**Product**
A syringe-powered hydraulic arm kit for classrooms: a pair of tabletop arms moved by water, each with its own hand panel.

**Who needs it and why**
- Technology teachers want pupils to feel how pressure, area and leverage trade against each other.
- Pupils build the arms, take them apart, and rebuild them to their own ideas.

**What it does**
- Each arm has four separate motions: turn, raise the boom, bend the elbow, grip.
- The two arms grip in different ways, so that a class can compare them.
- Pupils can see the water move and read off how far each piston has gone.

**Targets**
- Payload: a 40 mm play ball of up to 20 g, picked up from the table the arm stands on.
- Reach: at least 350 mm from shoulder to ball.
- Range: turn 45°, boom 60°, elbow 65°, or more.
- Effort: 45 N of steady hand force on a control; it must survive 60 N.
- An empty arm keeps its pose when the hand lets go.
- Each arm stands unclamped in every pose with its rated load.
- Feet of one arm within 350 × 200 mm; upper parts may overhang.
- The pair, filled, weighs no more than 1.2 kg.

**Must fit**
- Soft tube, 4.8 mm outside and 3.2 mm inside, which schools already stock.
- A number 2 cross-head screwdriver and ordinary hand tools.
- Household items that pupils add to the grippers.

**Constraints**
- No electricity, batteries or compressed gas.
- Indoor use with dyed tap water; repeated rebuilding by children.
- Worn sealing parts can be replaced in class.

**Volume**
- 10,000 pairs a year.

**Design reasoning**

**What 45 N of hand has to lift**

The ball weighs 0.2 N. With a lever of 0.55 m, rounded up for the longer arm, it asks 0.11 N m of the shoulder. The arm itself asks more: I estimate 115 g beyond the shoulder, centred 0.31 m out, which is 0.35 N m. The shoulder must therefore give about 0.46 N m, and most of that is the arm's own weight.

**Cylinder bores**

I take a 15 mm bore with 75 mm of stroke, 13 ml, for every master and for turn, shoulder and elbow. Each seal drags about 5 N, so 45 N at the hand leaves 35 N at the slave. A 9 mm slave would move faster, but gives only 40 × 0.36 − 1.2 = 13 N. At the shoulder's 40 mm lever that is 0.53 N m, too close to 0.46.

The grippers do get the 9 mm bore. They need little force, and the slave moves 2.8 times as far as its master: 62 mm of finger travel takes 22 mm of hand. Pupils also see area traded for distance.

At 60 N the water reaches (60 − 5) / 177 mm² = 3.1 bar. The large barrel's wall is thinnest at the closed end, 0.8 mm, where the hoop stress is 0.31 × 7.5 / 0.8 = 3 MPa. The flat 1.5 mm end wall bends at no more than 1.25 × 0.31 × (7.5 / 1.5)² = 9.7 MPa. Both are low for polypropylene, which is clear enough to show the dyed water.

One port serves both ways, by push and by suction. A second port would double the tubes and need a rod seal. The price is a weak return stroke: 0.6 bar of suction gives 5.6 N on a large piston and 2.6 N on a small one.

**One hole for every joint**

Dedicated mouldings for each link would make a neater arm that can be built only one way. I use strips, plates and blocks on a 7.5 mm pitch instead. Strips, blocks, flanges and piston heads share one hole: 5.2 mm, with six teeth closing to 4.7 mm. It grips a 4.9 mm dowel, carries a 4.5 mm peg and takes a #10 screw. A #12 screw, 5.49 mm, cuts its own thread 0.4 mm deep in the teeth. Where a part must turn, the teeth are reamed out: 5.5 mm on a dowel, 5.7 mm on a screw.

The dowels are maple, except for the base's cross bars and the swivel's posts. Outside the grippers, the worst is the post that holds the swivel cylinder's upper peg. Alone, it would take half the thrust 48 mm above the base plate: 17.5 N × 48 / 11.6 mm³ = 72 MPa at 45 N of hand, and 103 MPa if a 60 N hand meets a blocked arm. An ABS rod would yield at either; maple breaks at about 100 MPa. The post is therefore steel, which yields only above 200 MPa.

A block on top of one post would resist turning by friction alone. A ten-hole strip holds the peg instead, and runs across to a second steel post at the plate's next corner. The second arm's crank would run 2 mm into that strip, so its turn ends 3° sooner, where its master is right out and 0.6 mm is left.

**Base, tower and boom**

A hole plate between two 300 mm strips makes the base, with 170 mm steel rods across its ends. Two more plates, 50 mm across their outer faces, make the tower and put the shoulder 163 mm above the table. The tower turns on a screw. A nut and the screw's head hold that screw square in the plate, and a lock nut clamps the block above.

The boom is two strips, not one, so the cylinders push between them and do not twist them. At a hole each strip keeps a section modulus of 64 mm³, so 0.46 N m shared by two gives under 4 MPa.

The shoulder cylinder pushes a dowel 75 mm along the boom. Its lever is 40 mm with the boom down at 3° and 34 mm with it up at 71°, so it gives 1.4 and 1.2 N m. Rubber bands on the boom's tail help it up. The swivel's lever never falls below 61 mm, which gives 2.1 N m.

**Two ways to grip**

The first arm carries lazy tongs: two 23-hole strips crossing on the boom's tip, and two 17-hole strips crossing beyond them, with bottle caps as pads. The small cylinder spans the tongs' rear ends, clear of the ball and as a counterweight. It closes them by suction: 2.6 N on an 80 mm lever, at about 100 N mm per newton of squeeze, gives 2 N on the ball. The elbow cylinder also lifts by suction, through a link strip. Its smallest lever is 33 mm, at full stretch: 0.18 N m, against 0.04 for the ball and about 0.05 for the tongs.

The second arm has a twin-strip forearm and a finger that slides along two dowels, pushed with 13 N. A block fitted closely on the guides would lock when the ball loads the long finger. So the block runs loosely, and the finger is tied flat against a nose on the piston, whose bore carries the moment. A picnic spoon and fork lengthen the fingers. This elbow lifts by pushing. Its lever falls to 12 mm near full stretch: 0.41 N m, against roughly 0.17 needed.

**Moulding 10,000 pairs**

A pair holds 17 strips, 16 barrels and 16 pistons, so all of these are injection moulded. One strip mould serves every length: it makes the 300 mm strip, and shorter ones are snipped off that through a hole. One large barrel mould makes slaves and masters, with the peg inserts blanked for masters. Strips, plates, blocks and pistons are ABS, with about 1° of draft on their outsides.

The bore is the exception. Half a degree over 88.5 mm would open it by 0.77 mm on the radius, and the seal has only 0.2 mm of squeeze. The bore gets 0.03°, or 0.05 mm, and comes off a polished core. That needs a careful tool.

Seals are compression moulded in EPDM. Dowels are sawn, steel rods are cut from wire drawn to 4.9 mm and zinc plated, and collars are cut from soft tube. Screws, nuts, vinyl tube, bands and ties are bought.

**Tubes**

Each circuit is one length of tube from master to slave. It stretches over a 4.6 mm barb, and a screw head beside the nozzle pinches it. The four tubes leave the panel in a taped bundle, then part. The grip tubes are taped to the boom and loop outward past the elbow, with slack for full bend.

**Building and servicing**

Each cylinder is built first: seal on piston, piston into barrel, two retaining screws, tube, lock screw. Then come the base and swivel cylinder, the tower closed round its shoulder cylinder, the boom closed round its pins and the forearm or tongs, and last the sliding gripper. Four masters bolt flange over flange to make a panel. To change a seal, a pupil takes the cylinder out of the arm or panel, removes two screws, draws the piston and snaps on a new cap.

**Check against the brief**

- Four motions, two kinds of grip, no electricity: met.
- Visible water and readable travel: met, with clear barrels and scales in 0.5 ml and 5 mm on the pistons.
- 20 g at 45 N: met on force at both ends of each lifting joint. The tongs' hold on a smooth ball is to be tested, and so is the second gripper's at 2.6 N.
- Picking up from the table: met by geometry, with the booms at about 9° and 13°.
- Reach 350 mm: met, about 435 and 510 mm.
- Range: met. Turn 53° and 55°, boom 68°, elbow 77° and 109°.
- 60 N: missed. The swivel's steel posts hold a blocked turn, but a full squeeze at the second gripper's tips overloads several pieces, these three to about twice their strength: the cutlery's handle, 18.6 N × 50 mm / 8.6 mm³ = 108 MPa in polystyrene; the fixed finger's dowel, 18.6 × 130 / 11.6 = 208 MPa in maple; and the piston's stem, 18.6 × 124 / 27 = 85 MPa in ABS. Nor is the crank's #10 screw shown to stand a blocked turn: on the second arm it bends at up to 50 N × 24 mm / 4.2 mm³ = 286 MPa, about where plain screw steel yields. A harder screw, or a second one, has to be worked out before release.
- 45 N steady: missed at the same tips. It gives 71% of those stresses, still too much for all three, and broken cutlery cuts. This gripper must close by suction: a full vacuum gives only 0.1 × 64 − 1.2 = 5.2 N, 28% of the 60 N stresses. The squeeze falls to 2.6 N, and the fingers' way round the piston has to be worked out. Opening would then push with the full 18.6 N, enough to snap a spoon that is caught from outside, so that push must be limited too.
- Holding an empty pose: to be tested. Two seals hold 10 N. At the second arm's stretched elbow that is 0.12 N m, hardly more than the forearm and gripper need. At its shoulder it is 10 N × 40 mm = 0.40 N m, against 0.35 before the bands help. If the elbow sinks, it needs a rubber band of its own; if the shoulder does, stronger ones.
- Standing unclamped: to be tested. Stretched sideways, the second arm would tip at about 23 g if its cross bars and posts were maple. The steel bars weigh 46 g more, 81 mm inside the leg, which balances 46 × 81 / 250 = 15 g more ball, 250 mm outside it. The steel posts weigh 16 g more, 152 mm inside, which balances 16 × 152 / 250 = 10 g. The arm should thus stand with 20 g and tip at about 48 g, but a fast lift may still tip it. If it does, the base must be widened, at the cost of a plate that no longer fits straight between the legs.
- Feet within 350 × 200 mm: met, 300 × 174 mm over the screw heads.
- 1.2 kg: estimated at 1.19 kg, hardly under the limit: 0.96 kg of pieces, 0.08 kg for 6.5 m of tube and 0.15 kg of water; to be weighed. If it comes out over, the first arm's cross bars can be maple, 46 g lighter, provided that it still stands.
- Number 2 driver: met. The standard recess of a #12 screw is a number 3, so the eight #12 screws are ordered with a number 2; the other screws have it anyway.
- Repeated rebuilding: to be tested, since the holes' teeth wear. The buyer must say how many rebuilds they have to last; if they don't, they must be wider than 1.3 mm.
- Stocked tube, household items, seals replaced in class: met.
- Dyed tap water: met, as it touches only polypropylene, EPDM, vinyl and the seals' silicone grease.
- 10,000 pairs a year: not shown. That takes 140,000 large barrels, so cavities and cycle times have to be worked out.

**Fingers that snap, a base that may tip**

The model that follows has neither the second gripper's closing by suction nor the limit on its opening push. Both hold up release, and so do the crank's screw and, until it is tested, the fast lift.

design.py (build123d, millimetres) builds the pieces and their assembly, and ends with product, the parts list, where each made piece names the folder of its shop programs. Its other words: bodies: what moves as one, the first standing still; joins: how the copies of a body hold; joints: a tree, each at 0 in the pose drawn; loops: pins that close a linkage; couples: gears, screws, belts and cables; springs: their two ends; cables: drawn only; order: each copy with the way it comes from, and how far; show: about six seconds of the product at work; beside: lies by the product; yearly: how many are made in a year; spec: the ratings, loads, sizes and flows of such a product; drives: what moves each axis; tools: tool points with their payload. Part 1 of 2:

FILE: design.py
"""Kit, built twice: the scissor arm on the left, the slider arm on the right, each with its hand panel."""

import functools
import math
from collections import defaultdict

from build123d import *


# The hole system: any toothed hole grips a dowel, carries a peg, passes a #10 screw, or takes the thread of a pivot screw
PITCH = 7.5
DOWEL_D = 4.9  # hardwood, sold as 5 mm
HOLE_D = 5.2
TEETH, TOOTH_W, TOOTH_TIP_D = 6, 1.3, 4.7  # the teeth are crush ribs, 0.2 tight on a dowel
LEAD_IN_D, LEAD_IN, END_CHAMFER = 5.8, 0.7, 0.4  # at the holes' mouths; on the ends of dowels and pegs
REAMED_D, RUNNING_D = 5.5, 5.7  # a hole that turns on a dowel; on a pivot screw
DRAFT, PIN_DRAFT = 1, 0.55  # degrees

# Connector strip: one mould, and the same holes at every length, so a short strip is what a builder snips off a full one.
# Two strips lie flush with the ends of a 40 or 60 mm dowel
STRIP_HOLES, STRIP_W, STRIP_T = 40, 10, 4.5
TONG_HOLES, TONG_PIVOT = 23, 11
JAW_HOLES, JAW_PIVOT = 17, 7  # the jaws cross so many holes from their cut ends
LINK_HOLES, LINK_PIN = 10, 2
SHORT_FOREARM_HOLES, FOREARM_PIVOT = 38, 6
REAMED = {"Long forearm strip": {FOREARM_PIVOT: REAMED_D}, "Short forearm strip": {FOREARM_PIVOT: REAMED_D},
          "Upper tong strip": {TONG_PIVOT: REAMED_D}, "Lower tong strip": {TONG_PIVOT: REAMED_D, TONG_HOLES - 1: RUNNING_D},
          "Upper jaw strip": {JAW_HOLES - 1 - JAW_PIVOT: RUNNING_D, JAW_HOLES - 1: RUNNING_D}, "Link strip": {LINK_PIN: RUNNING_D}}

# Hole plate
PLATE_L, PLATE_W, PLATE_H, PLATE_R = 158, 81, 9, 3
PLATE_ROWS, PLATE_COLUMNS = 20, 10
PLATE_WEB, PLATE_RIM, PLATE_RIB = 2, 1.8, 1.3
CORNER_BOSS = 4  # from the hole's centre to the boss's inner faces
NOTCH_DEPTH, END_NOTCH, SIDE_NOTCH = 4.5, 2.5 * PITCH, 7.5 * PITCH
CORNER_X, CORNER_Y = (PLATE_COLUMNS - 1) * PITCH / 2, (PLATE_ROWS - 1) * PITCH / 2

# Perpendicular block
BLOCK_L, BLOCK_W, BLOCK_SLIT, BLOCK_BRIDGE, CROSS_D = 25, 10, 1.1, 4, 4.75
SLIDER_D = 6

# Barrels: the flange's front is z = 0, the nozzle points to +z
FLANGE_W, FLANGE_T, FLANGE_R, FLANGE_WEB, FLANGE_RIM = 30, 7, 2.5, 1.5, 1
HOLE_BOSS_D, LOCK_BOSS_D, PILOT_D = 7.2, 5.1, 2.8
PEG_D, PEG_L, END_PEG_L = 4.5, 7.5, 9  # the end pegs reach through both strips of a boom
PEG_SLIT, PEG_SLIT_L, PEG_BARB, PEG_BARB_AT, PEG_TIP_D = 1.6, 6.5, 0.45, STRIP_T + 0.3, 3  # a small barrel's split pegs snap behind a strip
BARREL_FLOOR = 1.5  # the end wall: as in a syringe, the seal lands on it to end the stroke and drive out the air
BORE_DRAFT, SEAL_LEAD_IN = 0.03, 0.3  # as in a syringe, the bore comes to size off a polished core
BARREL_DRAFT = 0.52  # the wall thickens toward the flange, so that it leaves the cavity
TUBE_D, TUBE_BORE, TUBE_END_L, TUBE_BITE = 4.8, 3.2, 14.5, 0.25  # vinyl tube 3/16 x 1/8 inch
SHROUD_GAP, SHROUD_T = 0.8, 0.9  # the gap takes the tube as it swells on the nozzle, and leaves 1 mm of steel in the mould
LOCK_OFFSET, LOCK_BOSS_L, LOCK_HOLE_L = 5.6, 12.8, 13.3
LOCK_GAP = 0.45  # the lock screw's head squeezes the tube's stretched 0.7 wall to this against the nozzle's tip
NOZZLE_D, NOZZLE_BORE, NOZZLE_L = 4.4, 1.8, LOCK_BOSS_L - LOCK_GAP
BARB_D, BARB_L, BARB_BACK, NOZZLE_TIP_D = 4.6, 2, 0.35, 3.9  # the barb stretches the tube's bore by 44% and seals on its crest
RELIEF = 0.3  # round a neighbour's retaining screws, in a large flange

# Pistons: the head's holes are at z = 0, the seal is at +z
DISC_GAP, DISC_T, DISC_PLAY = 6.5, 1.4, 0.3
NECK_L, BUTTON_L = 2, 1.4  # the seal's lip fills the neck, and is thick enough to stay behind the button at a full vacuum
SEAL_L, SEAL_TIP, SEAL_RELIEF, SEAL_RIB = 4.8, 0.8, 0.3, 1.6
SEAL_ROOF = 0.2  # the rise of the hollow over the button
TICK_W, TICK_DEPTH, TICK_ML, TICK_MM = 0.5, 0.25, 0.5, 5
WAIST_L, WAIST_PLAY = 3, 0.15  # drawn right out, a piston turns between its retaining screws, so its head can clear a straight driver
LUG_W, LUG_H, LUG_INSET, LUG_PLAY = 1.4, 1.2, 0.15, 0.1  # two lugs on a large head keep a strip that is screwed to it in line with the stem
NOSE_L, NOSE_T, NOSE_H = 12, 4, 2.7  # a small head's nose reaches past the slider block and lies flat on the finger

# outside: at the barrel's end; length: to that end; retainer: its screws' threads just clear the wall; stop: from the head's holes to the stop disc.
# The seal: squeeze of its ribs, room between its skirt and the button, hardness, and greased friction in N. Its ribs press the bore with 27 N (large)
# and 6 N (small), so that suction draws a piston in; the water's own pressure tightens them
LARGE = dict(bore=15, outside=16.6, length=90, flange_l=41.5, holes_x=2 * PITCH, retainer=10.8, boss=8, nozzle_x=0,
             stop=91, head_l=24, head_w=9, head_t=10, eye=PITCH, stem=10, wall=1.6, neck=8.4, button=12.2,
             squeeze=0.2, room=0.05, shore=50, drag=5)  # 13.3 ml
SMALL = dict(bore=9, outside=10.6, length=85, flange_l=36, holes_x=1.5 * PITCH, retainer=7.8, boss=7, nozzle_x=-3,
             stop=86, head_l=16, head_w=8.5, head_t=8, eye=PITCH / 2, stem=6, wall=1.2, neck=4.2, button=5.6,
             squeeze=0.15, room=0.2, shore=40, drag=1.2)  # 4.5 ml
for size in (LARGE, SMALL):
    size.update(depth=size["length"] - BARREL_FLOOR, seat=size["stop"] + DISC_GAP + DISC_T)
OUT_MIN = LARGE["seat"] + SEAL_L + SEAL_TIP - LARGE["depth"]  # from the head's holes to the flange, pushed home

# Dowels and slide stop
DOWELS = {"Forearm spacer": 40, "Tower spacer": 50, "Boom dowel": 60, "Shoulder pin": 65, "Post": 75, "Finger": 90, "Guide": 110}
RODS = {"Swivel post": 60, "Cross bar": 170}  # steel, drawn to a dowel's diameter
COLLAR_D, COLLAR_BORE = 8, 4.3  # soft tube that grips a dowel, a screw or a peg
COLLARS = {"Collar": 5, "Long collar": 10, "Peg collar": 4.5}

# Fasteners: #10-24 UNC-2A round-head screws (ASME B18.6.3) and nuts, #6 truss-head tapping screws
SCREW_D, SCREW_PITCH, SCREW_L, LONG_SCREW_L, HEAD_D, HEAD_H = 4.8, 1.058, 25.4, 38.1, 8.6, 3.3
NUT_AF, NUT_H, LOCK_NUT_H = 9.5, 3.2, 6
# A screw without a nut is a #12-24, one size up, so that it cuts its thread 0.4 deep in teeth that are sized for a dowel
PIVOT_D, LONG_PIVOT_L, PIVOT_HEAD_D, PIVOT_HEAD_H = 5.49, 31.75, 10, 3.7
TAPPING_D, TAPPING_PITCH, TAPPING_L, TAPPING_POINT, TAPPING_HEAD_D, TAPPING_HEAD_H = 3.5, 1.41, 12.7, 3, 7.9, 2.2

# Things bought or found
BAND_W, BAND_T, HITCH_T = 1.6, 0.8, 0.45
TIE_W, TIE_T, TIE_HEAD = 2.5, 1, (5, 4.7, 3.6)
TAPE_T, TAPE_W, BUNDLE_TAPE_W, BOOM_TAPE_W, TUBE_GAP = 0.3, 25, 18, 12, 0.2
CAP_D, CAP_H, CAP_WALL = 47, 13, 1.2
CAP_BEAD, CAP_BEAD_Z, CAP_RING_D = 0.5, 7, 38
BALL_D = 40
HANDLE_W, HANDLE_T, HANDLE_L, CUTLERY_L = 9, 2.4, 84, 156
BOWL_L, BOWL_W, BOWL_DEPTH, BOWL_DROP, BOWL_WALL = 54, 34, 8, 11, 1.2
FORK_W, FORK_CREST, FORK_TIP, TINES, TINE_L, TINE_GAP = 25, 6, 13, 4, 36, 2.6

FROM_BOTTOM = (Align.CENTER, Align.CENTER, Align.MIN)


def slope(length, angle=PIN_DRAFT):
    return length * math.tan(math.radians(angle))


@functools.cache
def toothed_hole(depth):
    """The room of one toothed hole, centred on the origin: six teeth between drafted grooves, and a lead-in at each mouth."""
    root, tip, mouth = HOLE_D / 2, TOOTH_TIP_D / 2, LEAD_IN_D / 2
    with BuildPart(mode=Mode.PRIVATE) as hole:
        with BuildSketch():
            Circle(root - slope(depth / 2))
            with PolarLocations(root, TEETH, start_angle=180 / TEETH):
                Rectangle(root, TOOTH_W, mode=Mode.SUBTRACT)
        extrude(amount=depth / 2, both=True, taper=-PIN_DRAFT if depth > STRIP_T else 0)
        Cylinder(tip, depth)
        with Locations(Pos(0, 0, -depth / 2), Pos(0, 0, depth / 2) * Rot(180, 0, 0)):
            Cone(mouth, mouth - LEAD_IN, LEAD_IN, align=FROM_BOTTOM)
            if depth > STRIP_T:  # the teeth grip over a strip's thickness, and ease off beyond it
                Cone(tip + slope((depth - STRIP_T) / 2), tip, (depth - STRIP_T) / 2, align=FROM_BOTTOM)
    return hole.part


@functools.cache
def make_strip():
    """Along +x, with hole 0 at the origin."""
    with BuildPart() as part:
        with BuildSketch():
            with Locations(((STRIP_HOLES - 1) * PITCH / 2, 0)):
                Rectangle(STRIP_HOLES * PITCH, STRIP_W)
        extrude(amount=STRIP_T / 2, both=True, taper=DRAFT)
        with GridLocations(PITCH, 0, STRIP_HOLES, 1, align=(Align.MIN, Align.CENTER)):
            add(toothed_hole(STRIP_T), mode=Mode.SUBTRACT)
    return part.part


def cut_strip(holes, name=None):
    """A strip that ends in the middle of the hole after its last, with the teeth reamed out of the holes that turn."""
    with BuildPart() as part:
        add(make_strip())
        if holes < STRIP_HOLES:
            split(bisect_by=Plane.YZ.offset(holes * PITCH), keep=Keep.BOTTOM)
        for k, d in REAMED.get(name, {}).items():
            with Locations((k * PITCH, 0)):
                Hole(d / 2)
    return part.part


def make_long_forearm_strip():
    return cut_strip(STRIP_HOLES, "Long forearm strip")


def make_short_forearm_strip():
    return cut_strip(SHORT_FOREARM_HOLES, "Short forearm strip")


def make_upper_tong_strip():
    return cut_strip(TONG_HOLES, "Upper tong strip")


def make_lower_tong_strip():
    return cut_strip(TONG_HOLES, "Lower tong strip")


def make_lower_jaw_strip():
    return cut_strip(JAW_HOLES)


def make_upper_jaw_strip():
    return cut_strip(JAW_HOLES, "Upper jaw strip")


def make_link_strip():
    return cut_strip(LINK_HOLES, "Link strip")


def make_post_strip():
    """It spans the hole plate's width, from corner hole to corner hole."""
    return cut_strip(PLATE_COLUMNS)


def plate_outline():
    with BuildPart(mode=Mode.PRIVATE) as outline:
        with BuildSketch(Plane.XY.offset(PLATE_H)):
            RectangleRounded(PLATE_W, PLATE_L, PLATE_R)
        extrude(amount=-PLATE_H, taper=DRAFT)
    return outline.part


def make_hole_plate():
    """The smooth face is z = 0; rim, rib and corner bosses rise toward +z."""
    corners = [(x, y) for x in (-CORNER_X, CORNER_X) for y in (-CORNER_Y, CORNER_Y)]
    with BuildPart() as plate:
        add(plate_outline())
        with BuildSketch(Plane.XY.offset(PLATE_H)) as pockets:
            Rectangle(PLATE_W - 2 * PLATE_RIM, PLATE_L - 2 * PLATE_RIM)
            Rectangle(PLATE_W, PLATE_RIB, mode=Mode.SUBTRACT)
            with GridLocations(2 * (CORNER_X + CORNER_BOSS), 2 * (CORNER_Y + CORNER_BOSS), 2, 2):
                Rectangle(4 * CORNER_BOSS, 4 * CORNER_BOSS, mode=Mode.SUBTRACT)
            fillet(pockets.vertices(), PLATE_WEB / 2)
        extrude(amount=PLATE_WEB - PLATE_H, taper=DRAFT, mode=Mode.SUBTRACT)
        with BuildSketch():  # plain holes in the web
            with GridLocations(PITCH, PITCH, PLATE_COLUMNS, PLATE_ROWS):
                Circle(HOLE_D / 2)
            with Locations(*corners):
                Circle(LEAD_IN_D / 2, mode=Mode.SUBTRACT)
        extrude(amount=PLATE_WEB, mode=Mode.SUBTRACT)
        with Locations((0, 0, PLATE_H / 2)), Locations(*corners):
            add(toothed_hole(PLATE_H), mode=Mode.SUBTRACT)
        for side, reach, spacing in ((Plane.XZ, PLATE_L / 2, END_NOTCH), (Plane.YZ, PLATE_W / 2, SIDE_NOTCH)):  # screw notches in the rim
            with BuildSketch(side.offset(reach - PLATE_RIM / 2), side.offset(PLATE_RIM / 2 - reach)):
                with Locations((-spacing, PLATE_H), (spacing, PLATE_H)):
                    SlotOverall(2 * NOTCH_DEPTH, HOLE_D, rotation=90)
            extrude(amount=PLATE_RIM, both=True, mode=Mode.SUBTRACT)
    return plate.part


def cross_seat(d, way):
    """The outline of a seat for a block's crosswise hole, open upward (1) or downward (-1)."""
    mouth = d / 2 + slope(BLOCK_W / 2, DRAFT)
    with BuildSketch(mode=Mode.PRIVATE) as seat:
        with BuildLine():
            Polyline((-d / 2, 0), (-mouth, way * BLOCK_W / 2), (mouth, way * BLOCK_W / 2), (d / 2, 0))
            ThreePointArc((d / 2, 0), (0, -way * d / 2), (-d / 2, 0))
        make_face()
    return seat.sketch


@functools.cache
def make_block():
    """Two slit holes along z; the hole along y is formed by seats that open up and down in turn."""
    with BuildPart() as part:
        with BuildSketch():
            Rectangle(BLOCK_L, BLOCK_W)
            with GridLocations(BLOCK_L, 0, 2, 1):
                Rectangle(BLOCK_L - 2 * PITCH, BLOCK_SLIT, mode=Mode.SUBTRACT)
        extrude(amount=BLOCK_W / 2, both=True, taper=DRAFT)
        with GridLocations(2 * PITCH, 0, 2, 1):
            add(toothed_hole(BLOCK_W), mode=Mode.SUBTRACT)
        extrude(Plane.XZ * cross_seat(CROSS_D, -1), amount=BLOCK_BRIDGE / 2, both=True, mode=Mode.SUBTRACT)
        for side in (1, -1):
            extrude(Plane.XZ.offset(side * BLOCK_BRIDGE / 2) * cross_seat(CROSS_D, 1), amount=BLOCK_W / 2, dir=(0, -side, 0), mode=Mode.SUBTRACT)
    return part.part


def make_slider_block():
    with BuildPart() as block:
        add(make_block())
        with GridLocations(2 * PITCH, 0, 2, 1):
            Hole(SLIDER_D / 2)
    return block.part


def plain_peg(length):
    """Along +z from a flange's edge, and rooted in its rim."""
    with BuildPart(mode=Mode.PRIVATE) as peg:
        with Locations((0, 0, -FLANGE_RIM / 2)):
            Cylinder(PEG_D / 2, length + FLANGE_RIM / 2, align=FROM_BOTTOM)
        chamfer(peg.edges().sort_by(Axis.Z)[-1], END_CHAMFER)
    return peg.part


def split_peg():
    """A peg that holds a barrel in one strip alone: its two barbed halves close on the way through the hole, and spring out behind it."""
    with BuildPart(mode=Mode.PRIVATE) as peg:
        with Locations((0, 0, -FLANGE_RIM / 2)):
            Cylinder(PEG_D / 2, PEG_BARB_AT + FLANGE_RIM / 2, align=FROM_BOTTOM)
        with Locations((0, 0, PEG_BARB_AT)), GridLocations(2 * PEG_BARB, 0, 2, 1):
            Cone(PEG_D / 2, PEG_TIP_D / 2, PEG_L - PEG_BARB_AT, align=FROM_BOTTOM)
        with Locations((0, 0, PEG_L)):
            Box(PEG_SLIT, 2 * PEG_D, 2 * PEG_SLIT_L, mode=Mode.SUBTRACT)
    return peg.part


def barrel(size, end_peg=None, side_peg=None):
    """A barrel with its hollow flange, nozzle and tube lock; end pegs point along x, side pegs along y."""
    length, radius, tip = size["flange_l"], size["bore"] / 2, size["outside"] / 2
    end, depth = size["length"], size["depth"]
    holes = [(x, y) for x in (-size["holes_x"], size["holes_x"]) for y in (-PITCH, PITCH)]
    retainers = [(-size["retainer"], 0), (size["retainer"], 0)]
    nozzle_x, lock_x = size["nozzle_x"], size["nozzle_x"] + LOCK_OFFSET
    with BuildPart() as part:
        with BuildSketch(Plane.XY.offset(FLANGE_T / 2)):
            RectangleRounded(length, FLANGE_W, FLANGE_R)
        extrude(amount=FLANGE_T / 2, both=True, taper=DRAFT)
        with BuildSketch(Plane.XY.offset(FLANGE_T)):  # pockets between the rim and the ribs
            RectangleRounded(length - 2 * FLANGE_RIM, FLANGE_W - 2 * FLANGE_RIM, FLANGE_R - FLANGE_RIM)
            with GridLocations(2 * size["holes_x"], 0, 2, 1):
                Rectangle(FLANGE_RIM, FLANGE_W, mode=Mode.SUBTRACT)
            with GridLocations(length + 2 * size["holes_x"], 2 * PITCH, 2, 2):
                Rectangle(length, FLANGE_RIM, mode=Mode.SUBTRACT)
        extrude(amount=FLANGE_WEB - FLANGE_T, taper=PIN_DRAFT, mode=Mode.SUBTRACT)
        for spots, across in ((holes, HOLE_BOSS_D), (retainers, size["boss"])):
            with Locations(*spots):
                Cone(across / 2 + slope(FLANGE_T), across / 2, FLANGE_T, align=FROM_BOTTOM)
        Cone(tip + slope(end, BARREL_DRAFT), tip, end, align=FROM_BOTTOM)
        with BuildSketch(Plane.XY.offset(end)):  # a half shroud round the nozzle
            with Locations((nozzle_x, 0)):
                Circle(TUBE_D / 2 + SHROUD_GAP + SHROUD_T)
                Circle(TUBE_D / 2 + SHROUD_GAP, mode=Mode.SUBTRACT)
                Rectangle(TUBE_D, 2 * TUBE_D, align=(Align.MAX, Align.CENTER), mode=Mode.SUBTRACT)
        extrude(amount=NOZZLE_L, taper=PIN_DRAFT)
        crest = NOZZLE_L - BARB_L
        with BuildSketch(Plane((nozzle_x, 0, end), x_dir=(1, 0, 0), z_dir=(0, -1, 0))):  # the nozzle and its barb
            Polygon((0, 0), (NOZZLE_D / 2, 0), (NOZZLE_D / 2 - slope(crest), crest - BARB_BACK), (BARB_D / 2, crest),
                    (NOZZLE_TIP_D / 2, NOZZLE_L), (0, NOZZLE_L), align=None)
        revolve(axis=Axis((nozzle_x, 0, 0), (0, 0, 1)))
        with Locations((lock_x, 0, end)):
            Cone(LOCK_BOSS_D / 2 + slope(LOCK_BOSS_L), LOCK_BOSS_D / 2, LOCK_BOSS_L, align=FROM_BOTTOM)
        for way in (1, -1):
            if end_peg:
                add(Plane((way * length / 2, PITCH, FLANGE_T / 2), x_dir=(0, 1, 0), z_dir=(way, 0, 0)) * end_peg)
            if side_peg:
                add(Plane((-size["holes_x"], way * FLANGE_W / 2, FLANGE_T / 2), x_dir=(1, 0, 0), z_dir=(0, way, 0)) * side_peg)
        if size is LARGE:  # in a panel flange lies on flange: reliefs take the heads and points of the neighbours' retaining screws
            with GridLocations(2 * (2 * size["holes_x"] - size["retainer"]), 0, 2, 1):
                with Locations((0, 0, FLANGE_T - TAPPING_HEAD_H - RELIEF)):
                    Cylinder(TAPPING_HEAD_D / 2 + RELIEF, FLANGE_T, align=FROM_BOTTOM, mode=Mode.SUBTRACT)
                Cone(TAPPING_D / 2 + RELIEF, TAPPING_D / 2 + RELIEF + slope(FLANGE_T, DRAFT), FLANGE_T, align=FROM_BOTTOM, mode=Mode.SUBTRACT)
        taper = slope(depth / 2, BORE_DRAFT)
        Cone(radius + taper, radius - taper, depth, align=FROM_BOTTOM, mode=Mode.SUBTRACT)
        Cone(radius + SEAL_LEAD_IN, radius - SEAL_LEAD_IN, 1.5, align=FROM_BOTTOM, mode=Mode.SUBTRACT)
        with Locations((nozzle_x, 0, depth)):
            Cone(NOZZLE_BORE / 2, NOZZLE_BORE / 2 + slope(BARREL_FLOOR + NOZZLE_L), BARREL_FLOOR + NOZZLE_L + 0.1, align=FROM_BOTTOM, mode=Mode.SUBTRACT)
        with Locations((lock_x, 0, end + LOCK_BOSS_L - LOCK_HOLE_L)):
            Cone(PILOT_D / 2 - slope(LOCK_HOLE_L), PILOT_D / 2, LOCK_HOLE_L, align=FROM_BOTTOM, mode=Mode.SUBTRACT)
        with Locations(*retainers):
            Cone(PILOT_D / 2, PILOT_D / 2 - slope(FLANGE_T), FLANGE_T, align=FROM_BOTTOM, mode=Mode.SUBTRACT)
        with Locations((0, 0, FLANGE_T / 2)), Locations(*holes):
            add(toothed_hole(FLANGE_T), mode=Mode.SUBTRACT)
    return part.part


def make_large_barrel():
    return barrel(LARGE, plain_peg(END_PEG_L), plain_peg(PEG_L))


def make_master_barrel():
    """A large barrel without its pegs, for the panel."""
    return barrel(LARGE)


def make_small_barrel():
    return barrel(SMALL, side_peg=split_peg())


def piston(size):
    """An H-section stem with a scale on each side of its web, a T-head, a stop disc and the seal's button."""
    stem, wall, disc = size["stem"], size["wall"], (size["bore"] - DISC_PLAY) / 2
    stop, end, seat = size["stop"], size["stop"] + DISC_GAP, size["seat"]
    parting = Plane((0, 0, 0), x_dir=(1, 0, 0), z_dir=(0, -1, 0))
    with BuildPart() as part:
        with BuildSketch(parting):  # side walls
            with Locations((0, (end + DISC_T / 2) / 2)), GridLocations(stem - wall, 0, 2, 1):
                Rectangle(wall, end + DISC_T / 2)
        extrude(amount=stem / 2, both=True, taper=DRAFT)
        Box(stem - wall, wall, end + DISC_T / 2, align=FROM_BOTTOM)  # web
        Cylinder(disc - 0.1, seat, align=FROM_BOTTOM, mode=Mode.INTERSECT)
        with BuildSketch(Plane.XY.offset(stop - WAIST_L)):  # the waist loses the stem's corners
            Circle(size["bore"])
            Circle(size["retainer"] - TAPPING_HEAD_D / 2 - WAIST_PLAY, mode=Mode.SUBTRACT)
        extrude(amount=WAIST_L + DISC_T / 2, mode=Mode.SUBTRACT)
        for start, thick, radius in ((stop, DISC_T, disc), (end, DISC_T, disc), (seat + NECK_L, BUTTON_L, size["button"] / 2)):
            with BuildPart():  # stop disc, end disc and button, each thinning away from the parting
                with BuildSketch(parting):
                    with Locations((0, start + thick / 2)):
                        Rectangle(size["bore"] + 1, thick)
                extrude(amount=size["bore"] / 2, both=True, taper=PIN_DRAFT)
                Cylinder(radius, 2 * seat, align=FROM_BOTTOM, mode=Mode.INTERSECT)
        with Locations((0, 0, seat + NECK_L / 2)):
            Cylinder(size["neck"] / 2, NECK_L + DISC_T)
        with BuildSketch(parting):
            RectangleRounded(size["head_l"], size["head_w"], 1.5)
        extrude(amount=size["head_t"] / 2, both=True, taper=DRAFT)
        with Locations(parting), GridLocations(2 * size["eye"], 0, 2, 1):
            add(toothed_hole(size["head_t"]), mode=Mode.SUBTRACT)
        if size is LARGE:
            with BuildSketch(parting.offset(-size["head_t"] / 2)):  # lugs
                with GridLocations(0, size["head_w"] - LUG_W - 2 * LUG_INSET, 1, 2):
                    Rectangle(2 * (size["eye"] - LUG_PLAY) - STRIP_W, LUG_W)
            extrude(amount=-LUG_H, taper=DRAFT)
            for way in (1, -1):  # the long head is cored out between its holes
                with BuildSketch(parting.offset(way * size["head_t"] / 2)):
                    Rectangle(2 * size["eye"] - HOLE_D - 2 * wall, size["head_w"] - 2 * wall)
                extrude(amount=-way * (size["head_t"] - wall) / 2, taper=DRAFT, mode=Mode.SUBTRACT)
        else:
            with BuildSketch(parting):  # nose
                with Locations((0, -size["head_w"] / 2 - NOSE_H)):
                    Rectangle(NOSE_L, NOSE_H + wall / 2, align=(Align.CENTER, Align.MIN))
            extrude(amount=NOSE_T / 2, both=True, taper=DRAFT)
        ml_step = TICK_ML * 1000 / (math.pi * size["bore"] ** 2 / 4)
        for way, step in ((-1, ml_step), (1, TICK_MM)):  # half millilitres on one side, half centimetres on the other
            with BuildSketch(parting.offset(way * wall / 2)):
                with Locations(*[(0, OUT_MIN + k * step) for k in range(int((stop - OUT_MIN - 1) / step) + 1)]):
                    Rectangle(0.6 * (stem - 2 * wall), TICK_W)
            extrude(amount=-way * TICK_DEPTH, mode=Mode.SUBTRACT)
    return part.part


def reamed(part, size, d):
    """A piston whose +x hole turns on a pin."""
    with BuildPart() as piece:
        add(part)
        with Locations(Plane((size["eye"], 0, 0), z_dir=(0, 1, 0))):
            Cylinder(d / 2, size["head_t"], mode=Mode.SUBTRACT)
    return piece.part


@functools.cache
def make_large_piston():
    return piston(LARGE)


def make_reamed_piston():
    return reamed(make_large_piston(), LARGE, REAMED_D)


@functools.cache
def make_small_piston():
    return piston(SMALL)


def make_reamed_small_piston():
    return reamed(make_small_piston(), SMALL, RUNNING_D)


def seal(size):
    """A cap with two ribs, drawn free; its lip snaps behind the piston's button. It runs in silicone grease."""
    rib, waist = size["bore"] / 2 + size["squeeze"], size["bore"] / 2 - SEAL_RELIEF
    neck, button = size["neck"] / 2 + size["room"], size["button"] / 2 + size["room"]
    with BuildPart() as cap:
        with BuildSketch(Plane.XZ):
            with BuildLine():
                Polyline((waist, SEAL_L), (0, SEAL_L + SEAL_TIP), (0, NECK_L + BUTTON_L + SEAL_ROOF), (button, NECK_L + BUTTON_L),
                         (button, NECK_L), (neck, NECK_L), (neck, 0), (waist, 0))
                Line((waist, SEAL_RIB), (waist, SEAL_L - SEAL_RIB))
                for z in (0, SEAL_L - SEAL_RIB):
                    ThreePointArc((waist, z), (rib, z + SEAL_RIB / 2), (waist, z + SEAL_RIB))
            make_face()
        revolve(axis=Axis.Z)
    return cap.part


def make_large_seal():
    return seal(LARGE)


def make_small_seal():
    return seal(SMALL)


def dowel(length):
    with BuildPart() as part:
        Cylinder(DOWEL_D / 2, length)
        chamfer(part.edges().filter_by(GeomType.CIRCLE), END_CHAMFER)
    return part.part


def make_forearm_spacer():
    return dowel(DOWELS["Forearm spacer"])


def make_tower_spacer():
    return dowel(DOWELS["Tower spacer"])


def make_boom_dowel():
    return dowel(DOWELS["Boom dowel"])


def make_shoulder_pin():
    return dowel(DOWELS["Shoulder pin"])


def make_post():
    return dowel(DOWELS["Post"])


def make_finger():
    return dowel(DOWELS["Finger"])


def make_guide():
    return dowel(DOWELS["Guide"])


def make_cross_bar():
    return dowel(RODS["Cross bar"])


def make_swivel_post():
    return dowel(RODS["Swivel post"])


def collar(length):
    with BuildPart() as part:
        Cylinder(COLLAR_D / 2, length)
        Hole(COLLAR_BORE / 2)
    return part.part


def make_collar():
    return collar(COLLARS["Collar"])


def make_long_collar():
    return collar(COLLARS["Long collar"])


def make_peg_collar():
    return collar(COLLARS["Peg collar"])


def cross_recess(top, across):
    """The room of a number 2 cross recess under a head's top."""
    with BuildPart(mode=Mode.PRIVATE) as recess:
        for plane in (Plane.XZ, Plane.YZ):
            with BuildSketch(plane):
                Polygon((-across / 2, top), (-0.5, top - across / 2), (0.5, top - across / 2), (across / 2, top), align=None)
            extrude(amount=0.45, both=True)
    return recess.part


def screw(d, length, point, head_d, head_h):
    with BuildPart() as part:
        with BuildSketch(Plane.XZ):
            with BuildLine():
                tip = max(d / 2 - point, 0.3)
                Polyline((0, head_h), (0, -length), (tip, -length), (d / 2, point - length), (d / 2, 0), (head_d / 2, 0), (head_d / 2, head_h / 3))
                TangentArc((0, head_h), (head_d / 2, head_h / 3), tangent=(1, 0))
            make_face()
        revolve(axis=Axis.Z)
        add(cross_recess(head_h, min(head_d, HEAD_D) / 2), mode=Mode.SUBTRACT)  # a #12 head has the #10's recess
    return part.part


def make_screw():
    return screw(SCREW_D, SCREW_L, 0.5, HEAD_D, HEAD_H)


def make_long_screw():
    return screw(SCREW_D, LONG_SCREW_L, 0.5, HEAD_D, HEAD_H)


def make_pivot_screw():
    return screw(PIVOT_D, SCREW_L, 0.6, PIVOT_HEAD_D, PIVOT_HEAD_H)


def make_long_pivot_screw():
    return screw(PIVOT_D, LONG_PIVOT_L, 0.6, PIVOT_HEAD_D, PIVOT_HEAD_H)


def make_tapping_screw():
    return screw(TAPPING_D, TAPPING_L, TAPPING_POINT, TAPPING_HEAD_D, TAPPING_HEAD_H)


def nut(height, crown=0):
    with BuildPart() as part:
        with BuildSketch():
            RegularPolygon(NUT_AF / 2, 6, major_radius=False)
        extrude(amount=height)
        with BuildSketch(Plane.XZ):  # chamfered corners
            Polygon((0, 0), (NUT_AF / 2 - 0.1, 0), (NUT_AF / 2 + 0.9, 0.6),
                    (NUT_AF / 2 + 0.9, height - 0.6), (NUT_AF / 2 - 0.1, height), (0, height), align=None)
        revolve(axis=Axis.Z, mode=Mode.INTERSECT)
        if crown:
            with Locations((0, 0, height)):
                Cone(NUT_AF / 2 - 0.3, NUT_AF / 2 - 0.9, crown, align=FROM_BOTTOM)
        Hole(SCREW_D / 2)
    return part.part


def make_nut():
    return nut(NUT_H)


def make_lock_nut():
    return nut(LOCK_NUT_H - 2, 2)


def make_tube_end():
    outside, inside = math.sqrt(NOZZLE_D ** 2 + TUBE_D ** 2 - TUBE_BORE ** 2) / 2, NOZZLE_D / 2 - TUBE_BITE
    crest, neck = NOZZLE_L - BARB_L - TUBE_GAP, LOCK_BOSS_L - TUBE_GAP
    with BuildPart() as tube:
        with BuildSketch(Plane.XZ):
            Polygon((inside, 0), (outside, 0), (outside, crest), (TUBE_D / 2, neck), (TUBE_D / 2, TUBE_END_L),
                    (TUBE_BORE / 2, TUBE_END_L), (TUBE_BORE / 2, neck), (inside, crest), align=None)
        revolve(axis=Axis.Z)
    return tube.part


def make_rubber_band(length):
    """Stretched along +x: hitched through a strip's hole at the origin, and looped round a dowel at x = length."""
    side, bend, leg = (STRIP_T + HITCH_T) / 2, (DOWEL_D + BAND_T) / 2, STRIP_W
    with BuildPart() as band:
        with BuildSketch():  # saddle through the hole
            with Locations((TOOTH_TIP_D / 2 - BAND_T, 0)):
                Rectangle(leg - TOOTH_TIP_D / 2 + BAND_T, STRIP_T + 2 * HITCH_T, align=(Align.MIN, Align.CENTER))
            with Locations((TOOTH_TIP_D / 2, 0)):
                Rectangle(leg, STRIP_T, align=(Align.MIN, Align.CENTER), mode=Mode.SUBTRACT)
        extrude(amount=BAND_W / 2, both=True)
        for way in (1, -1):  # two strands
            with BuildSketch(Plane.YZ.offset(leg)):
                with Locations((way * side, 0)):
                    Rectangle(HITCH_T, BAND_W)
            with BuildSketch(Plane.YZ.offset(length)):
                with Locations((1, way * bend)):
                    Rectangle(BAND_W, BAND_T)
            loft()
        with BuildSketch(Plane.YZ.offset(length)):
            with Locations((1, bend)):
                Rectangle(BAND_W, BAND_T)
        revolve(axis=Axis((length, 0, 0), (0, 1, 0)), revolution_arc=180)
    return band.part


def make_cable_tie(wide, high):
    """A 2.5 mm tie drawn round wide (x) by high (z), its tail cut off; the head lies on top."""
    with BuildPart() as tie:
        with BuildSketch(Plane.XZ):
            RectangleRounded(wide + 2 * TIE_T, high + 2 * TIE_T, TIE_T + 0.1)
            RectangleRounded(wide, high, 0.1, mode=Mode.SUBTRACT)
        extrude(amount=TIE_W / 2, both=True)
        with Locations((-wide / 2 + TIE_HEAD[0] / 4, 0, high / 2)):
            Box(*TIE_HEAD, align=FROM_BOTTOM)
        fillet(tie.faces().sort_by(Axis.Z)[-1].edges(), TIE_T)
    return tie.part


def make_bottle_cap():
    """Its top is z = 0 and it opens toward +z; two holes are pierced for the tie."""
    with BuildPart() as cap:
        Cylinder(CAP_D / 2, CAP_H, align=FROM_BOTTOM)
        fillet(cap.edges().sort_by(Axis.Z)[0], 2)
        offset(amount=-CAP_WALL, openings=cap.faces().sort_by(Axis.Z)[-1])
        with BuildSketch(Plane.XZ):  # thread and sealing ring
            with Locations((CAP_D / 2 - CAP_WALL, CAP_BEAD_Z), (CAP_RING_D / 2, CAP_WALL)):
                Circle(CAP_BEAD)
        revolve(axis=Axis.Z)
        with GridLocations(2 * PITCH, 0, 2, 1):
            Hole(TOOTH_TIP_D / 2)
    return cap.part


def handle(curve, plan):
    """A flat handle along +x that runs on through curve (x, y), cut to the half widths of plan (x, z)."""
    with BuildPart(mode=Mode.PRIVATE) as part:
        with BuildSketch():
            with BuildLine():
                for y in (-HANDLE_T / 2, HANDLE_T / 2):
                    Line((0, y), (HANDLE_L, y))
                    Spline((HANDLE_L, y), *[(u, v + y) for u, v in curve], tangents=((1, 0), Vector(curve[-1]) - Vector(curve[-2])))
                for u, v in ((0, 0), curve[-1]):
                    Line((u, v - HANDLE_T / 2), (u, v + HANDLE_T / 2))
            make_face()
        extrude(amount=FORK_W, both=True)
        with BuildSketch(Plane.XZ):
            with BuildLine():
                for way in (1, -1):
                    Line((0, way * HANDLE_W / 2), (HANDLE_L, way * HANDLE_W / 2))
                    Spline((HANDLE_L, way * HANDLE_W / 2), *[(u, way * z) for u, z in plan], tangents=((1, 0), (1, 0)))
                for u, z in ((0, HANDLE_W / 2), plan[-1]):
                    Line((u, -z), (u, z))
            make_face()
        extrude(amount=FORK_W, both=True, mode=Mode.INTERSECT)
    return part.part


def make_spoon():
    """The handle runs along +x; the bowl opens toward +y."""
    root = CUTLERY_L - BOWL_L
    radius = (BOWL_W ** 2 / 4 + BOWL_DEPTH ** 2) / (2 * BOWL_DEPTH)
    long = BOWL_L * radius / BOWL_W
    centre = (root + BOWL_L / 2, radius - BOWL_DEPTH - BOWL_DROP)
    with BuildPart() as spoon:
        with BuildSketch():
            with Locations(centre):
                Ellipse(long, radius)
                Ellipse(long - BOWL_WALL, radius - BOWL_WALL, mode=Mode.SUBTRACT)
                Rectangle(3 * long, 2 * radius, align=(Align.CENTER, Align.MAX), mode=Mode.SUBTRACT)
        revolve(axis=Axis((*centre, 0), (1, 0, 0)))
        split(bisect_by=Plane((0, -BOWL_DROP, 0), z_dir=(0, 1, 0)), keep=Keep.BOTTOM)
        add(handle([(HANDLE_L + 9, -2.5), (root + 2.5, -BOWL_DROP - 1.5)], [(HANDLE_L + 9, 4), (root + 2, 5.5)]))
    return spoon.part


def make_fork():
    """The handle runs along +x; the tines curve toward +y."""
    with BuildPart() as fork:
        add(handle([(HANDLE_L + 24, -FORK_CREST), (CUTLERY_L - 22, 0), (CUTLERY_L + 1, FORK_TIP)],
                   [(HANDLE_L + 9, 4.5), (CUTLERY_L - TINE_L - 6, FORK_W / 2 - 1), (CUTLERY_L - TINE_L + 8, FORK_W / 2), (CUTLERY_L, FORK_W / 2 - 2)]))
        with BuildSketch(Plane.XZ):
            with Locations((CUTLERY_L, 0)), GridLocations(0, (FORK_W - 2) / TINES, 1, TINES - 1):
                SlotOverall(2 * TINE_L, TINE_GAP)
        extrude(amount=FORK_W, both=True, mode=Mode.SUBTRACT)
    return fork.part


def make_finger_tape():
    """Wound round a dowel on the z axis and a handle that lies against it at +y."""
    with BuildPart() as tape:
        with BuildSketch():
            with BuildLine() as wrapped:
                CenterArc((0, 0), DOWEL_D / 2, 0, 360)
                Polyline(*[(x * HANDLE_W / 2, DOWEL_D / 2 + y * HANDLE_T) for x, y in ((-1, 0), (1, 0), (1, 1), (-1, 1))], close=True)
            inside = make_hull(wrapped.edges())
            offset(amount=TAPE_T)
            add(inside, mode=Mode.SUBTRACT)
        extrude(amount=TAPE_W / 2, both=True)
    return tape.part


def sleeve(wide, high, corner, length):
    """Tape wound round a section of wide (x) by high (y)."""
    with BuildPart() as tape:
        with BuildSketch():
            RectangleRounded(wide + 2 * TAPE_T, high + 2 * TAPE_T, corner + TAPE_T)
            RectangleRounded(wide, high, corner, mode=Mode.SUBTRACT)
        extrude(amount=length / 2, both=True)
    return tape.part


def make_bundle_tape():
    return sleeve(2 * (TUBE_D + TUBE_GAP), 2 * (TUBE_D + TUBE_GAP), TUBE_D / 2, BUNDLE_TAPE_W)


def make_boom_tape():
    return sleeve(STRIP_W, STRIP_T + TUBE_D + TUBE_GAP, 0.1, BOOM_TAPE_W)


def make_ball():
    with BuildPart() as ball:
        Sphere(BALL_D / 2)
    return ball.part


# The two builds. An arm's frames have x forward, y to its left and z up; angles rise from the horizontal
PLAY = 0.1  # end play, set as a collar, block or screw is pushed or turned home
BASE_TOP = STRIP_W / 2 + PLATE_H - NOTCH_DEPTH + HOLE_D / 2
LEG_Y = (PLATE_L + STRIP_T) / 2
# Plates and strips are pressed flush with their dowels' ends, which sets each width
TOWER_W, BOOM_GAP, FOREARM_GAP = DOWELS["Tower spacer"], DOWELS["Boom dowel"] - 2 * STRIP_T, DOWELS["Forearm spacer"] - 2 * STRIP_T
BOOM_Y, FOREARM_Y = (BOOM_GAP + STRIP_T) / 2, (FOREARM_GAP + STRIP_T) / 2
TOWER_MID = BASE_TOP + NUT_H + BLOCK_W / 2 + CORNER_Y  # its foot block stands on a nut
PIVOT_X = CORNER_X - PITCH  # the swivel axis lies so far behind the tower's middle
SHOULDER = (-CORNER_X + 2 * PITCH, TOWER_MID + CORNER_Y)
SHOULDER_PEG = (CORNER_X - 2 * PITCH, TOWER_MID + CORNER_Y - 3 * PITCH)
CRANK_Z, BAND_Z = TOWER_MID - CORNER_Y + 5 * PITCH, TOWER_MID - CORNER_Y + 6 * PITCH
SWIVEL_Z = (STRIP_W + SCREW_D) / 2 + PLAY + END_PEG_L + LARGE["flange_l"] / 2  # the lower peg stands on a leg screw
BOOM_SPACERS, BOOM_LEVER, BOOM_TIP = (17, 20), 10, STRIP_HOLES - 1
SHOULDER_RANGE, SHOULDER_OUT_MIN = (3, 71), 42  # fully down, the barrel meets the tower

LEFT = dict(side="left", at=(0, 0), turn=-30, swivel_row=7, swivel=-7, swivel_range=(-32, 21), crank_y=48, tail=3, shoulder=40)
RIGHT = dict(side="right", at=(579, 88), turn=-148, swivel_row=8, swivel=13, swivel_range=(-38, 17), crank_y=52.5, tail=4, shoulder=53.5)

# Scissor arm: the upper tong carries the small barrel, the lower tong is pushed by the elbow cylinder
UPPER_TONG, LOWER_TONG, TONG_RANGE, LEFT_ELBOW_RANGE = -69, -23, (28.5, 66), (-38, 39)
TONG_OUT_MIN, ELBOW_OUT_MIN = 36.5, 26.4  # the caps meet; the elbow barrel meets a spacer of the boom
ELBOW_PEG_HOLE, ELBOW_LINK_HOLE = 22, 4
TONG_Y = (STRIP_T + PLAY) / 2
LINK_Y = TONG_Y + STRIP_T + PLAY
TONG_SHIFT = (LARGE["head_t"] + STRIP_T) / 2 - LINK_Y  # so that the elbow cylinder hangs in the middle of the boom

# Slider arm
ELBOW_HOLE, FOREARM, RIGHT_ELBOW_RANGE = 32, -22.5, (-61, 48)
FOLD_OUT_MIN = 32  # folded further, the cutlery meets the base however high the boom is
FOREARM_SPACERS, GRIPPER_TILT = (4, SHORT_FOREARM_HOLES - 1), -49
GRIPPER_OUT = 19.7  # from the head's holes to the flange, as the gripper stands open
SPOON_TAPES, FORK_TAPES = (32, 72), (18, 72)

# What the cable ties are drawn round
TIE_SEAT = math.sqrt(TOOTH_TIP_D ** 2 - TIE_W ** 2) / 2  # from a hole's centre to a strap drawn against its wall
CAP_TIE = (2 * (PITCH - TIE_SEAT), BLOCK_W + CAP_WALL)
FINGER_TIE = (SMALL["head_w"] / 2 - TIE_SEAT + NOSE_H + DOWEL_D + HANDLE_T, HANDLE_W)

# Hand panels: the middle of the flange row, the turn, and from left to right each master's circuit, extension and twist
PANEL_TILT = math.degrees(math.atan((FLANGE_W - LARGE["outside"]) / 2 / (LARGE["length"] - FLANGE_T)))
PANELS = {"left": ((-21, -323), 19, [("swivel", 57, -28), ("shoulder", 42, 60), ("elbow", 56, 62), ("grip", 30, -64)]),
          "right": ((176, 114), -111, [("swivel", 86, 90), ("elbow", 39, 0), ("shoulder", 33, 90), ("grip", 55, -60)])}
BALLS = {"Orange ball": [(186, -165), (356, -325)], "Pink ball": [(138, -322)], "Green ball": [(274, -281)]}
LIFTED = {BALLS["Pink ball"][0]: "pink ball", BALLS["Orange ball"][0]: "orange ball"}
LIFT, CLEAR_HEIGHT = 90, 600
SWUNG_LEFT, BOOM_UP = 28.5, 11.3

HAND_N, HAND_PEAK_N, HAND_SPEED = 45, 60, 40  # on a master piston; mm a second
WATER_BAR = round(10 * (HAND_PEAK_N - LARGE["drag"]) / (math.pi * LARGE["bore"] ** 2 / 4), 1)
SUCTION_BAR, SUCTION_PEAK_BAR = 0.6, 0.9  # what a pulled master draws in a bled circuit
PAYLOAD_KG = 0.02
PAYLOAD_N = 9.81 * PAYLOAD_KG
LEFT_REACH, RIGHT_REACH, TONG_REACH, FOREARM_REACH = 450, 550, 190, 350  # from the shoulders, and from the elbows, to a gripped ball
TONG_SQUEEZE = 100  # N mm between the tongs for 1 N on a ball

X, Y, Z = Vector(1, 0, 0), Vector(0, 1, 0), Vector(0, 0, 1)
places, bodies, circuits = defaultdict(list), defaultdict(list), {}
joins, joints, loops, couples, springs, drives, tools, order = [], [], [], [], [], [], [], []
band_lengths, frames = {}, {}


def point(frame, x=0, y=0, z=0):
    return [round(v, 4) for v in (frame * Pos(x, y, z)).position]


def way(frame, direction):
    return [round(v, 6) for v in (frame * Pos(direction)).position - frame.position]


def link(frame, x, z, angle, y=0):
    """The frame of a link that starts at x, z and rises by angle."""
    return frame * Pos(x, y, z) * Rot(0, -angle, 0)


def polar(start, length, angle):
    return start[0] + length * math.cos(math.radians(angle)), start[1] + length * math.sin(math.radians(angle))


def along(frame, at, z_dir, x_dir=X):
    return frame * Plane(at, x_dir=x_dir, z_dir=z_dir).location


def across(frame, x, y, z=0):
    """The place of a strip, dowel or collar whose own z lies along the frame's y."""
    return along(frame, (x, y, z), Y)


def put(piece, place, body):
    places[piece].append(place)
    bodies[body].append(f"{piece}-{len(places[piece])}")
    return bodies[body][-1]


def step(copies, frame=None, side=None, travel=15):
    copies = [copies] if isinstance(copies, str) else list(copies)
    return {"put": copies, "from": way(frame, side), "travel": travel} if frame else {"put": copies}


def path(copies, frame, *moves):
    return {"put": copies, "path": [way(frame, move) for move in moves]}


def group(name, steps, frame=None, side=None, travel=15):
    return [{"group": name, "steps": steps}, step("@" + name, frame, side, travel)]


def join(kind, copy, *others):
    joins.extend([copy, other, kind] for other in others)


def hinge(name, on, frame, axis=-Y, **more):
    joints.append({"name": name, "type": "hinge", "on": on, "moves": name, "at": point(frame), "axis": way(frame, axis), **more})


def collars(frame, x, z, y, rod, body, piece="Collar"):
    """A collar each side of something that is 2 y wide."""
    pair = [put(piece, across(frame, x, side * (y + COLLARS[piece] / 2), z), body) for side in (-1, 1)]
    join("press", rod, *pair)
    return pair


def cylinder(name, barrel_piece, piston_piece, frame, out, twist, barrel_body, piston_body):
    """A barrel, its piston and seal, two retaining screws, and the tube's end with its lock screw."""
    size = SMALL if barrel_piece == "Small barrel" else LARGE
    head = frame * Pos(0, 0, -out) * Rot(0, 0, twist)
    tube, rod = put(barrel_piece, frame, barrel_body), put(piston_piece, head, piston_body)
    cap = put("Small seal" if size is SMALL else "Large seal", head * Pos(0, 0, size["seat"]), piston_body)
    retainers = [put("Tapping screw", along(frame, (side * size["retainer"], 0, 0), -Z), barrel_body) for side in (-1, 1)]
    lock = put("Tapping screw", frame * Pos(size["nozzle_x"] + LOCK_OFFSET, 0, size["length"] + LOCK_BOSS_L), barrel_body)
    hose = put("Tube end", frame * Pos(size["nozzle_x"], 0, size["length"] + TUBE_GAP), barrel_body)
    join("snap", cap, rod)
    join("press", hose, tube)
    steps = [step(tube), *group(f"{name} piston", [step(rod), step(cap, frame, Z)], frame, -Z, size["depth"]),
             *[path([screw], frame, -TAPPING_L * Z, side * FLANGE_W * X) for screw, side in zip(retainers, (-1, 1))],
             step(hose, frame, Z), step(lock, frame, Z)]
    circuits[name] = dict(frame=frame, size=size, out=out, barrel=tube, piston=rod, on=barrel_body, moves=piston_body, steps=steps)
    return circuits[name]


def ram(name, joint, least=OUT_MIN, most=None):
    """The slide of a cylinder's piston: from the barrel's end wall to the retaining screws, unless the linkage stops it sooner."""
    unit = circuits[name]
    ends = [round(out - unit["out"], 2) for out in (least, most or unit["size"]["stop"])]
    unit["slide"] = {"name": joint, "type": "slide", "on": unit["on"], "moves": unit["moves"],
                     "at": point(unit["frame"]), "axis": way(unit["frame"], -Z), "range": ends}
    joints.append(unit["slide"])


def thrust(size, hand):
    """What a hand on a master gives at a slave's piston, past both seals."""
    return round((hand - LARGE["drag"]) * (size["bore"] / LARGE["bore"]) ** 2 - size["drag"], 1)


def suction(size, bar):
    """What a slave's piston pulls with, past its seal."""
    return round(bar / 10 * math.pi * size["bore"] ** 2 / 4 - size["drag"], 1)


def drive(name, pulls=False):
    """Rated for its working stroke: a push, or a pull by suction. The pull, 10.9 N at most if large and 4.5 N if small, also returns the cylinders that push."""
    unit, size = circuits[name], circuits[name]["size"]
    rated, peak = (suction(size, SUCTION_BAR), suction(size, SUCTION_PEAK_BAR)) if pulls else (thrust(size, HAND_N), thrust(size, HAND_PEAK_N))
    drives.append({"joint": unit["slide"]["name"], "by": [unit["barrel"], unit["piston"]], "rated": rated, "peak": peak,
                   "speed": round(HAND_SPEED * (LARGE["bore"] / size["bore"]) ** 2), "brake": False})


def slave(name, frame, on, drives_body, peg, pin, peg_side, pieces, y=0, side_pegs=False, reach=0, least=OUT_MIN, pulls=False):
    """A cylinder that rocks on its pegs and pushes a pin, in the frame's xz plane. Pegs and pin lie to the left (1) or right (-1) of its axis;
    reach: how far a link on its head carries the pin on."""
    size = SMALL if pieces[0] == "Small barrel" else LARGE
    peg_off, pin_off = peg_side * (size["holes_x"] if side_pegs else PITCH), peg_side * size["eye"]
    span = math.dist(peg, pin)
    length = math.sqrt(span ** 2 - (pin_off - peg_off) ** 2)
    angle = math.degrees(math.atan2(pin[1] - peg[1], pin[0] - peg[0]) - math.atan2(pin_off - peg_off, length))
    rocker = link(frame, *peg, angle, y)
    place = along(rocker, (FLANGE_T / 2, 0, -peg_off), -X, -peg_side * Z if side_pegs else -peg_side * Y)
    unit = cylinder(name, *pieces, place, length - reach - FLANGE_T / 2, 180 if side_pegs else 90, f"{name} barrel", f"{name} ram")
    hinge(f"{name} barrel", on, rocker)
    ram(name, f"{name} ram", least)
    loops.append({"between": [f"{name} ram", drives_body], "at": point(frame, pin[0], y, pin[1]), "axis": way(frame, Y)})
    drive(name, pulls)
    unit["rocker"] = rocker
    return unit

def base_and_tower(arm):
    """Base, swivel cylinder, tower and shoulder cylinder: alike on both arms."""
    side = arm["side"]
    swivel, shoulder = f"{side} swivel", f"{side} shoulder"
    base = Pos(*arm["at"]) * Rot(0, 0, arm["turn"])
    axis = (-CORNER_X, arm["swivel_row"] * PITCH - CORNER_Y)
    tower = base * Pos(*axis) * Rot(0, 0, arm["swivel"]) * Pos(PIVOT_X, 0)
    frames[f"{side} base"], frames[swivel] = base, tower

    plate = put("Hole plate", along(base, (0, 0, BASE_TOP), -Z), "table")
    end = (STRIP_HOLES - 1) * PITCH / 2
    bars = [put("Cross bar", across(base, x, 0, STRIP_W / 2), "table") for x in (-end, end)]
    steps = [step(plate)]
    for s in (-1, 1):
        leg = put("Strip", across(base, -end, s * LEG_Y, STRIP_W / 2), "table")
        screws = [put("Screw", along(base, (x, s * (LEG_Y + STRIP_T / 2), STRIP_W / 2), s * Y), "table") for x in (-END_NOTCH, END_NOTCH)]
        rim = PLATE_L / 2 - PLATE_RIM - slope(PLATE_H - PLATE_WEB, DRAFT)
        nuts = [put("Nut", along(base, (x, s * rim, STRIP_W / 2), -s * Y), "table") for x in (-END_NOTCH, END_NOTCH)]
        join("press", leg, *bars)
        steps += [step(leg, base, s * Y), step(screws, base, s * Y, 30), step(nuts, base, -s * Y, 20)] + [step(bars, base, Y)] * (s < 0)

    # The swivel cylinder lies flat; in its frame z points to the arm's right
    flat = base * Pos(0, 0, SWIVEL_Z) * Rot(90, 0, 0)
    crank = Vector(CORNER_X - PITCH + PIVOT_X, arm["crank_y"]).rotate(Axis.Z, arm["swivel"]) + Vector(axis)
    unit = slave(swivel, flat, "table", swivel, (2 * PITCH - CORNER_X, -CORNER_Y), (crank.X, -crank.Y), 1, ("Large barrel", "Reamed piston"))
    # A strip across two steel posts holds the upper peg, and can't turn as a block on one post would
    posts = [put("Swivel post", base * Pos(x, CORNER_Y, BASE_TOP - PLATE_H + RODS["Swivel post"] / 2), "table") for x in (-CORNER_X, CORNER_X)]
    top = put("Post strip", base * Pos(-CORNER_X, CORNER_Y, SWIVEL_Z + (LARGE["flange_l"] + STRIP_T) / 2 + 2 * PLAY), "table")
    for post in posts:
        join("press", post, plate, top)
    steps += [step(posts, base, Z), *group(f"{swivel} cylinder", unit["steps"], base, Z, 80), step(top, base, Z, 30)]

    plates = [put("Hole plate", along(tower, (0, s * TOWER_W / 2, TOWER_MID), -s * Y), swivel) for s in (-1, 1)]
    spacers = [put("Tower spacer", across(tower, x * CORNER_X, 0, TOWER_MID + z * CORNER_Y), swivel) for x, z in ((-1, -1), (1, -1), (-1, 1))]
    foot = put("Block", across(tower, -PIVOT_X, 0, TOWER_MID - CORNER_Y), swivel)
    for rod in spacers:
        join("press", rod, *plates)
    join("press", spacers[0], foot)
    # The screw's head and a nut hold it square in the base's web. The lock nut clamps the foot block on that nut, so it can't turn on its dowel
    pivot = put("Screw", along(tower, (-PIVOT_X, 0, BASE_TOP - PLATE_WEB - PLAY), -Z), swivel)
    thrust_nut = put("Nut", tower * Pos(-PIVOT_X, 0, BASE_TOP), swivel)
    lock_nut = put("Lock nut", tower * Pos(-PIVOT_X, 0, TOWER_MID - CORNER_Y + BLOCK_W / 2), swivel)
    hinge(swivel, "table", tower * Pos(-PIVOT_X, 0, BASE_TOP), Z, range=[a - arm["swivel"] for a in arm["swivel_range"]])

    crank_screw = put("Long screw", along(tower, (CORNER_X, TOWER_W / 2 - PLATE_WEB, CRANK_Z), -Y), swivel)
    crank_nuts = [put("Nut", across(tower, CORNER_X, y, CRANK_Z), swivel)
                  for y in (TOWER_W / 2, arm["crank_y"] - BLOCK_W / 2 - NUT_H, arm["crank_y"] + BLOCK_W / 2)]
    crank_block = put("Block", tower * Pos(CORNER_X, arm["crank_y"], CRANK_Z), swivel)
    crank_pin = put("Tower spacer", tower * Pos(CORNER_X - PITCH, arm["crank_y"], CRANK_Z + BLOCK_W - DOWELS["Tower spacer"] / 2), swivel)
    join("press", crank_pin, crank_block)
    crank_side = [step(plates[1]), step(crank_screw, tower, -Y, 45), *[step(c, tower, Y, 40) for c in (*crank_nuts[:2], crank_block, crank_nuts[2])]]

    unit = slave(shoulder, tower, swivel, shoulder, SHOULDER_PEG, polar(SHOULDER, BOOM_LEVER * PITCH, arm["shoulder"]), -1,
                 ("Large barrel", "Reamed piston"), least=SHOULDER_OUT_MIN)
    tower_steps = [step(plates[0]), step(spacers, tower, Y), step(foot, tower, Y, 35), *group(f"{shoulder} cylinder", unit["steps"], tower, Y, 60),
                   *group(f"{side} crank", crank_side, tower, Y)]
    steps += [step(pivot, base, -Z, 30), step(thrust_nut, base, Z, 25), *group(f"{side} tower", tower_steps, base, Z, 70),
              path([lock_nut], tower, 12 * Z, -30 * X), step(crank_pin, base, Z, 55)]
    return tower, steps


def boom(arm, tower):
    """The boom, with its rubber bands. Its steps come in two lots: before and after what hangs between its strips."""
    side = arm["side"]
    swivel, shoulder = f"{side} swivel", f"{side} shoulder"
    frame = frames[shoulder] = link(tower, *SHOULDER, arm["shoulder"]) * Pos(-arm["tail"] * PITCH, 0)
    strips = [put("Strip", across(frame, 0, s * BOOM_Y), shoulder) for s in (-1, 1)]
    axle = put("Shoulder pin", across(frame, arm["tail"] * PITCH, 0), shoulder)
    lever = (arm["tail"] + BOOM_LEVER) * PITCH
    pin, *spacers = [put("Boom dowel", across(frame, x, 0), shoulder) for x in (lever, *[k * PITCH for k in BOOM_SPACERS])]
    rings = collars(frame, lever, 0, LARGE["head_t"] / 2 + 2 * PLAY, pin, shoulder)
    for rod in (axle, pin, *spacers):
        join("press", rod, *strips)
    hinge(shoulder, swivel, link(tower, *SHOULDER, 0), range=[a - arm["shoulder"] for a in SHOULDER_RANGE])

    anchor = put("Post", across(tower, CORNER_X, 0, BAND_Z), swivel)
    keepers = collars(tower, CORNER_X, BAND_Z, BOOM_Y + 1 + BAND_W / 2, anchor, swivel)
    tail = polar(SHOULDER, -arm["tail"] * PITCH, arm["shoulder"])
    band_lengths[side] = math.dist(tail, (CORNER_X, BAND_Z))
    angle = math.degrees(math.atan2(BAND_Z - tail[1], CORNER_X - tail[0]))
    bands = []
    for s in (-1, 1):
        bands.append(put(f"Rubber band {side}", link(tower, *tail, angle, s * BOOM_Y) * Rot(90 - 90 * s, 0, 0), swivel))
        springs.append({"copy": bands[-1], "from": [shoulder, point(frame, 0, s * BOOM_Y)], "to": [swivel, point(tower, CORNER_X, s * BOOM_Y, BAND_Z)]})
    before = [step(axle, tower, Y, 70), step(pin, tower, Y, 45), step(rings[0], tower, -Y, 30), step(rings[1], tower, Y, 30),
              step(strips[0], tower, -Y), step(spacers, tower, Y)]
    after = [step(strips[1], tower, Y), step(anchor, tower, Y, 75), step(keepers[0], tower, -Y), step(keepers[1], tower, Y),
             {"put": bands, "in_place": "threaded"}]
    return strips, before, after
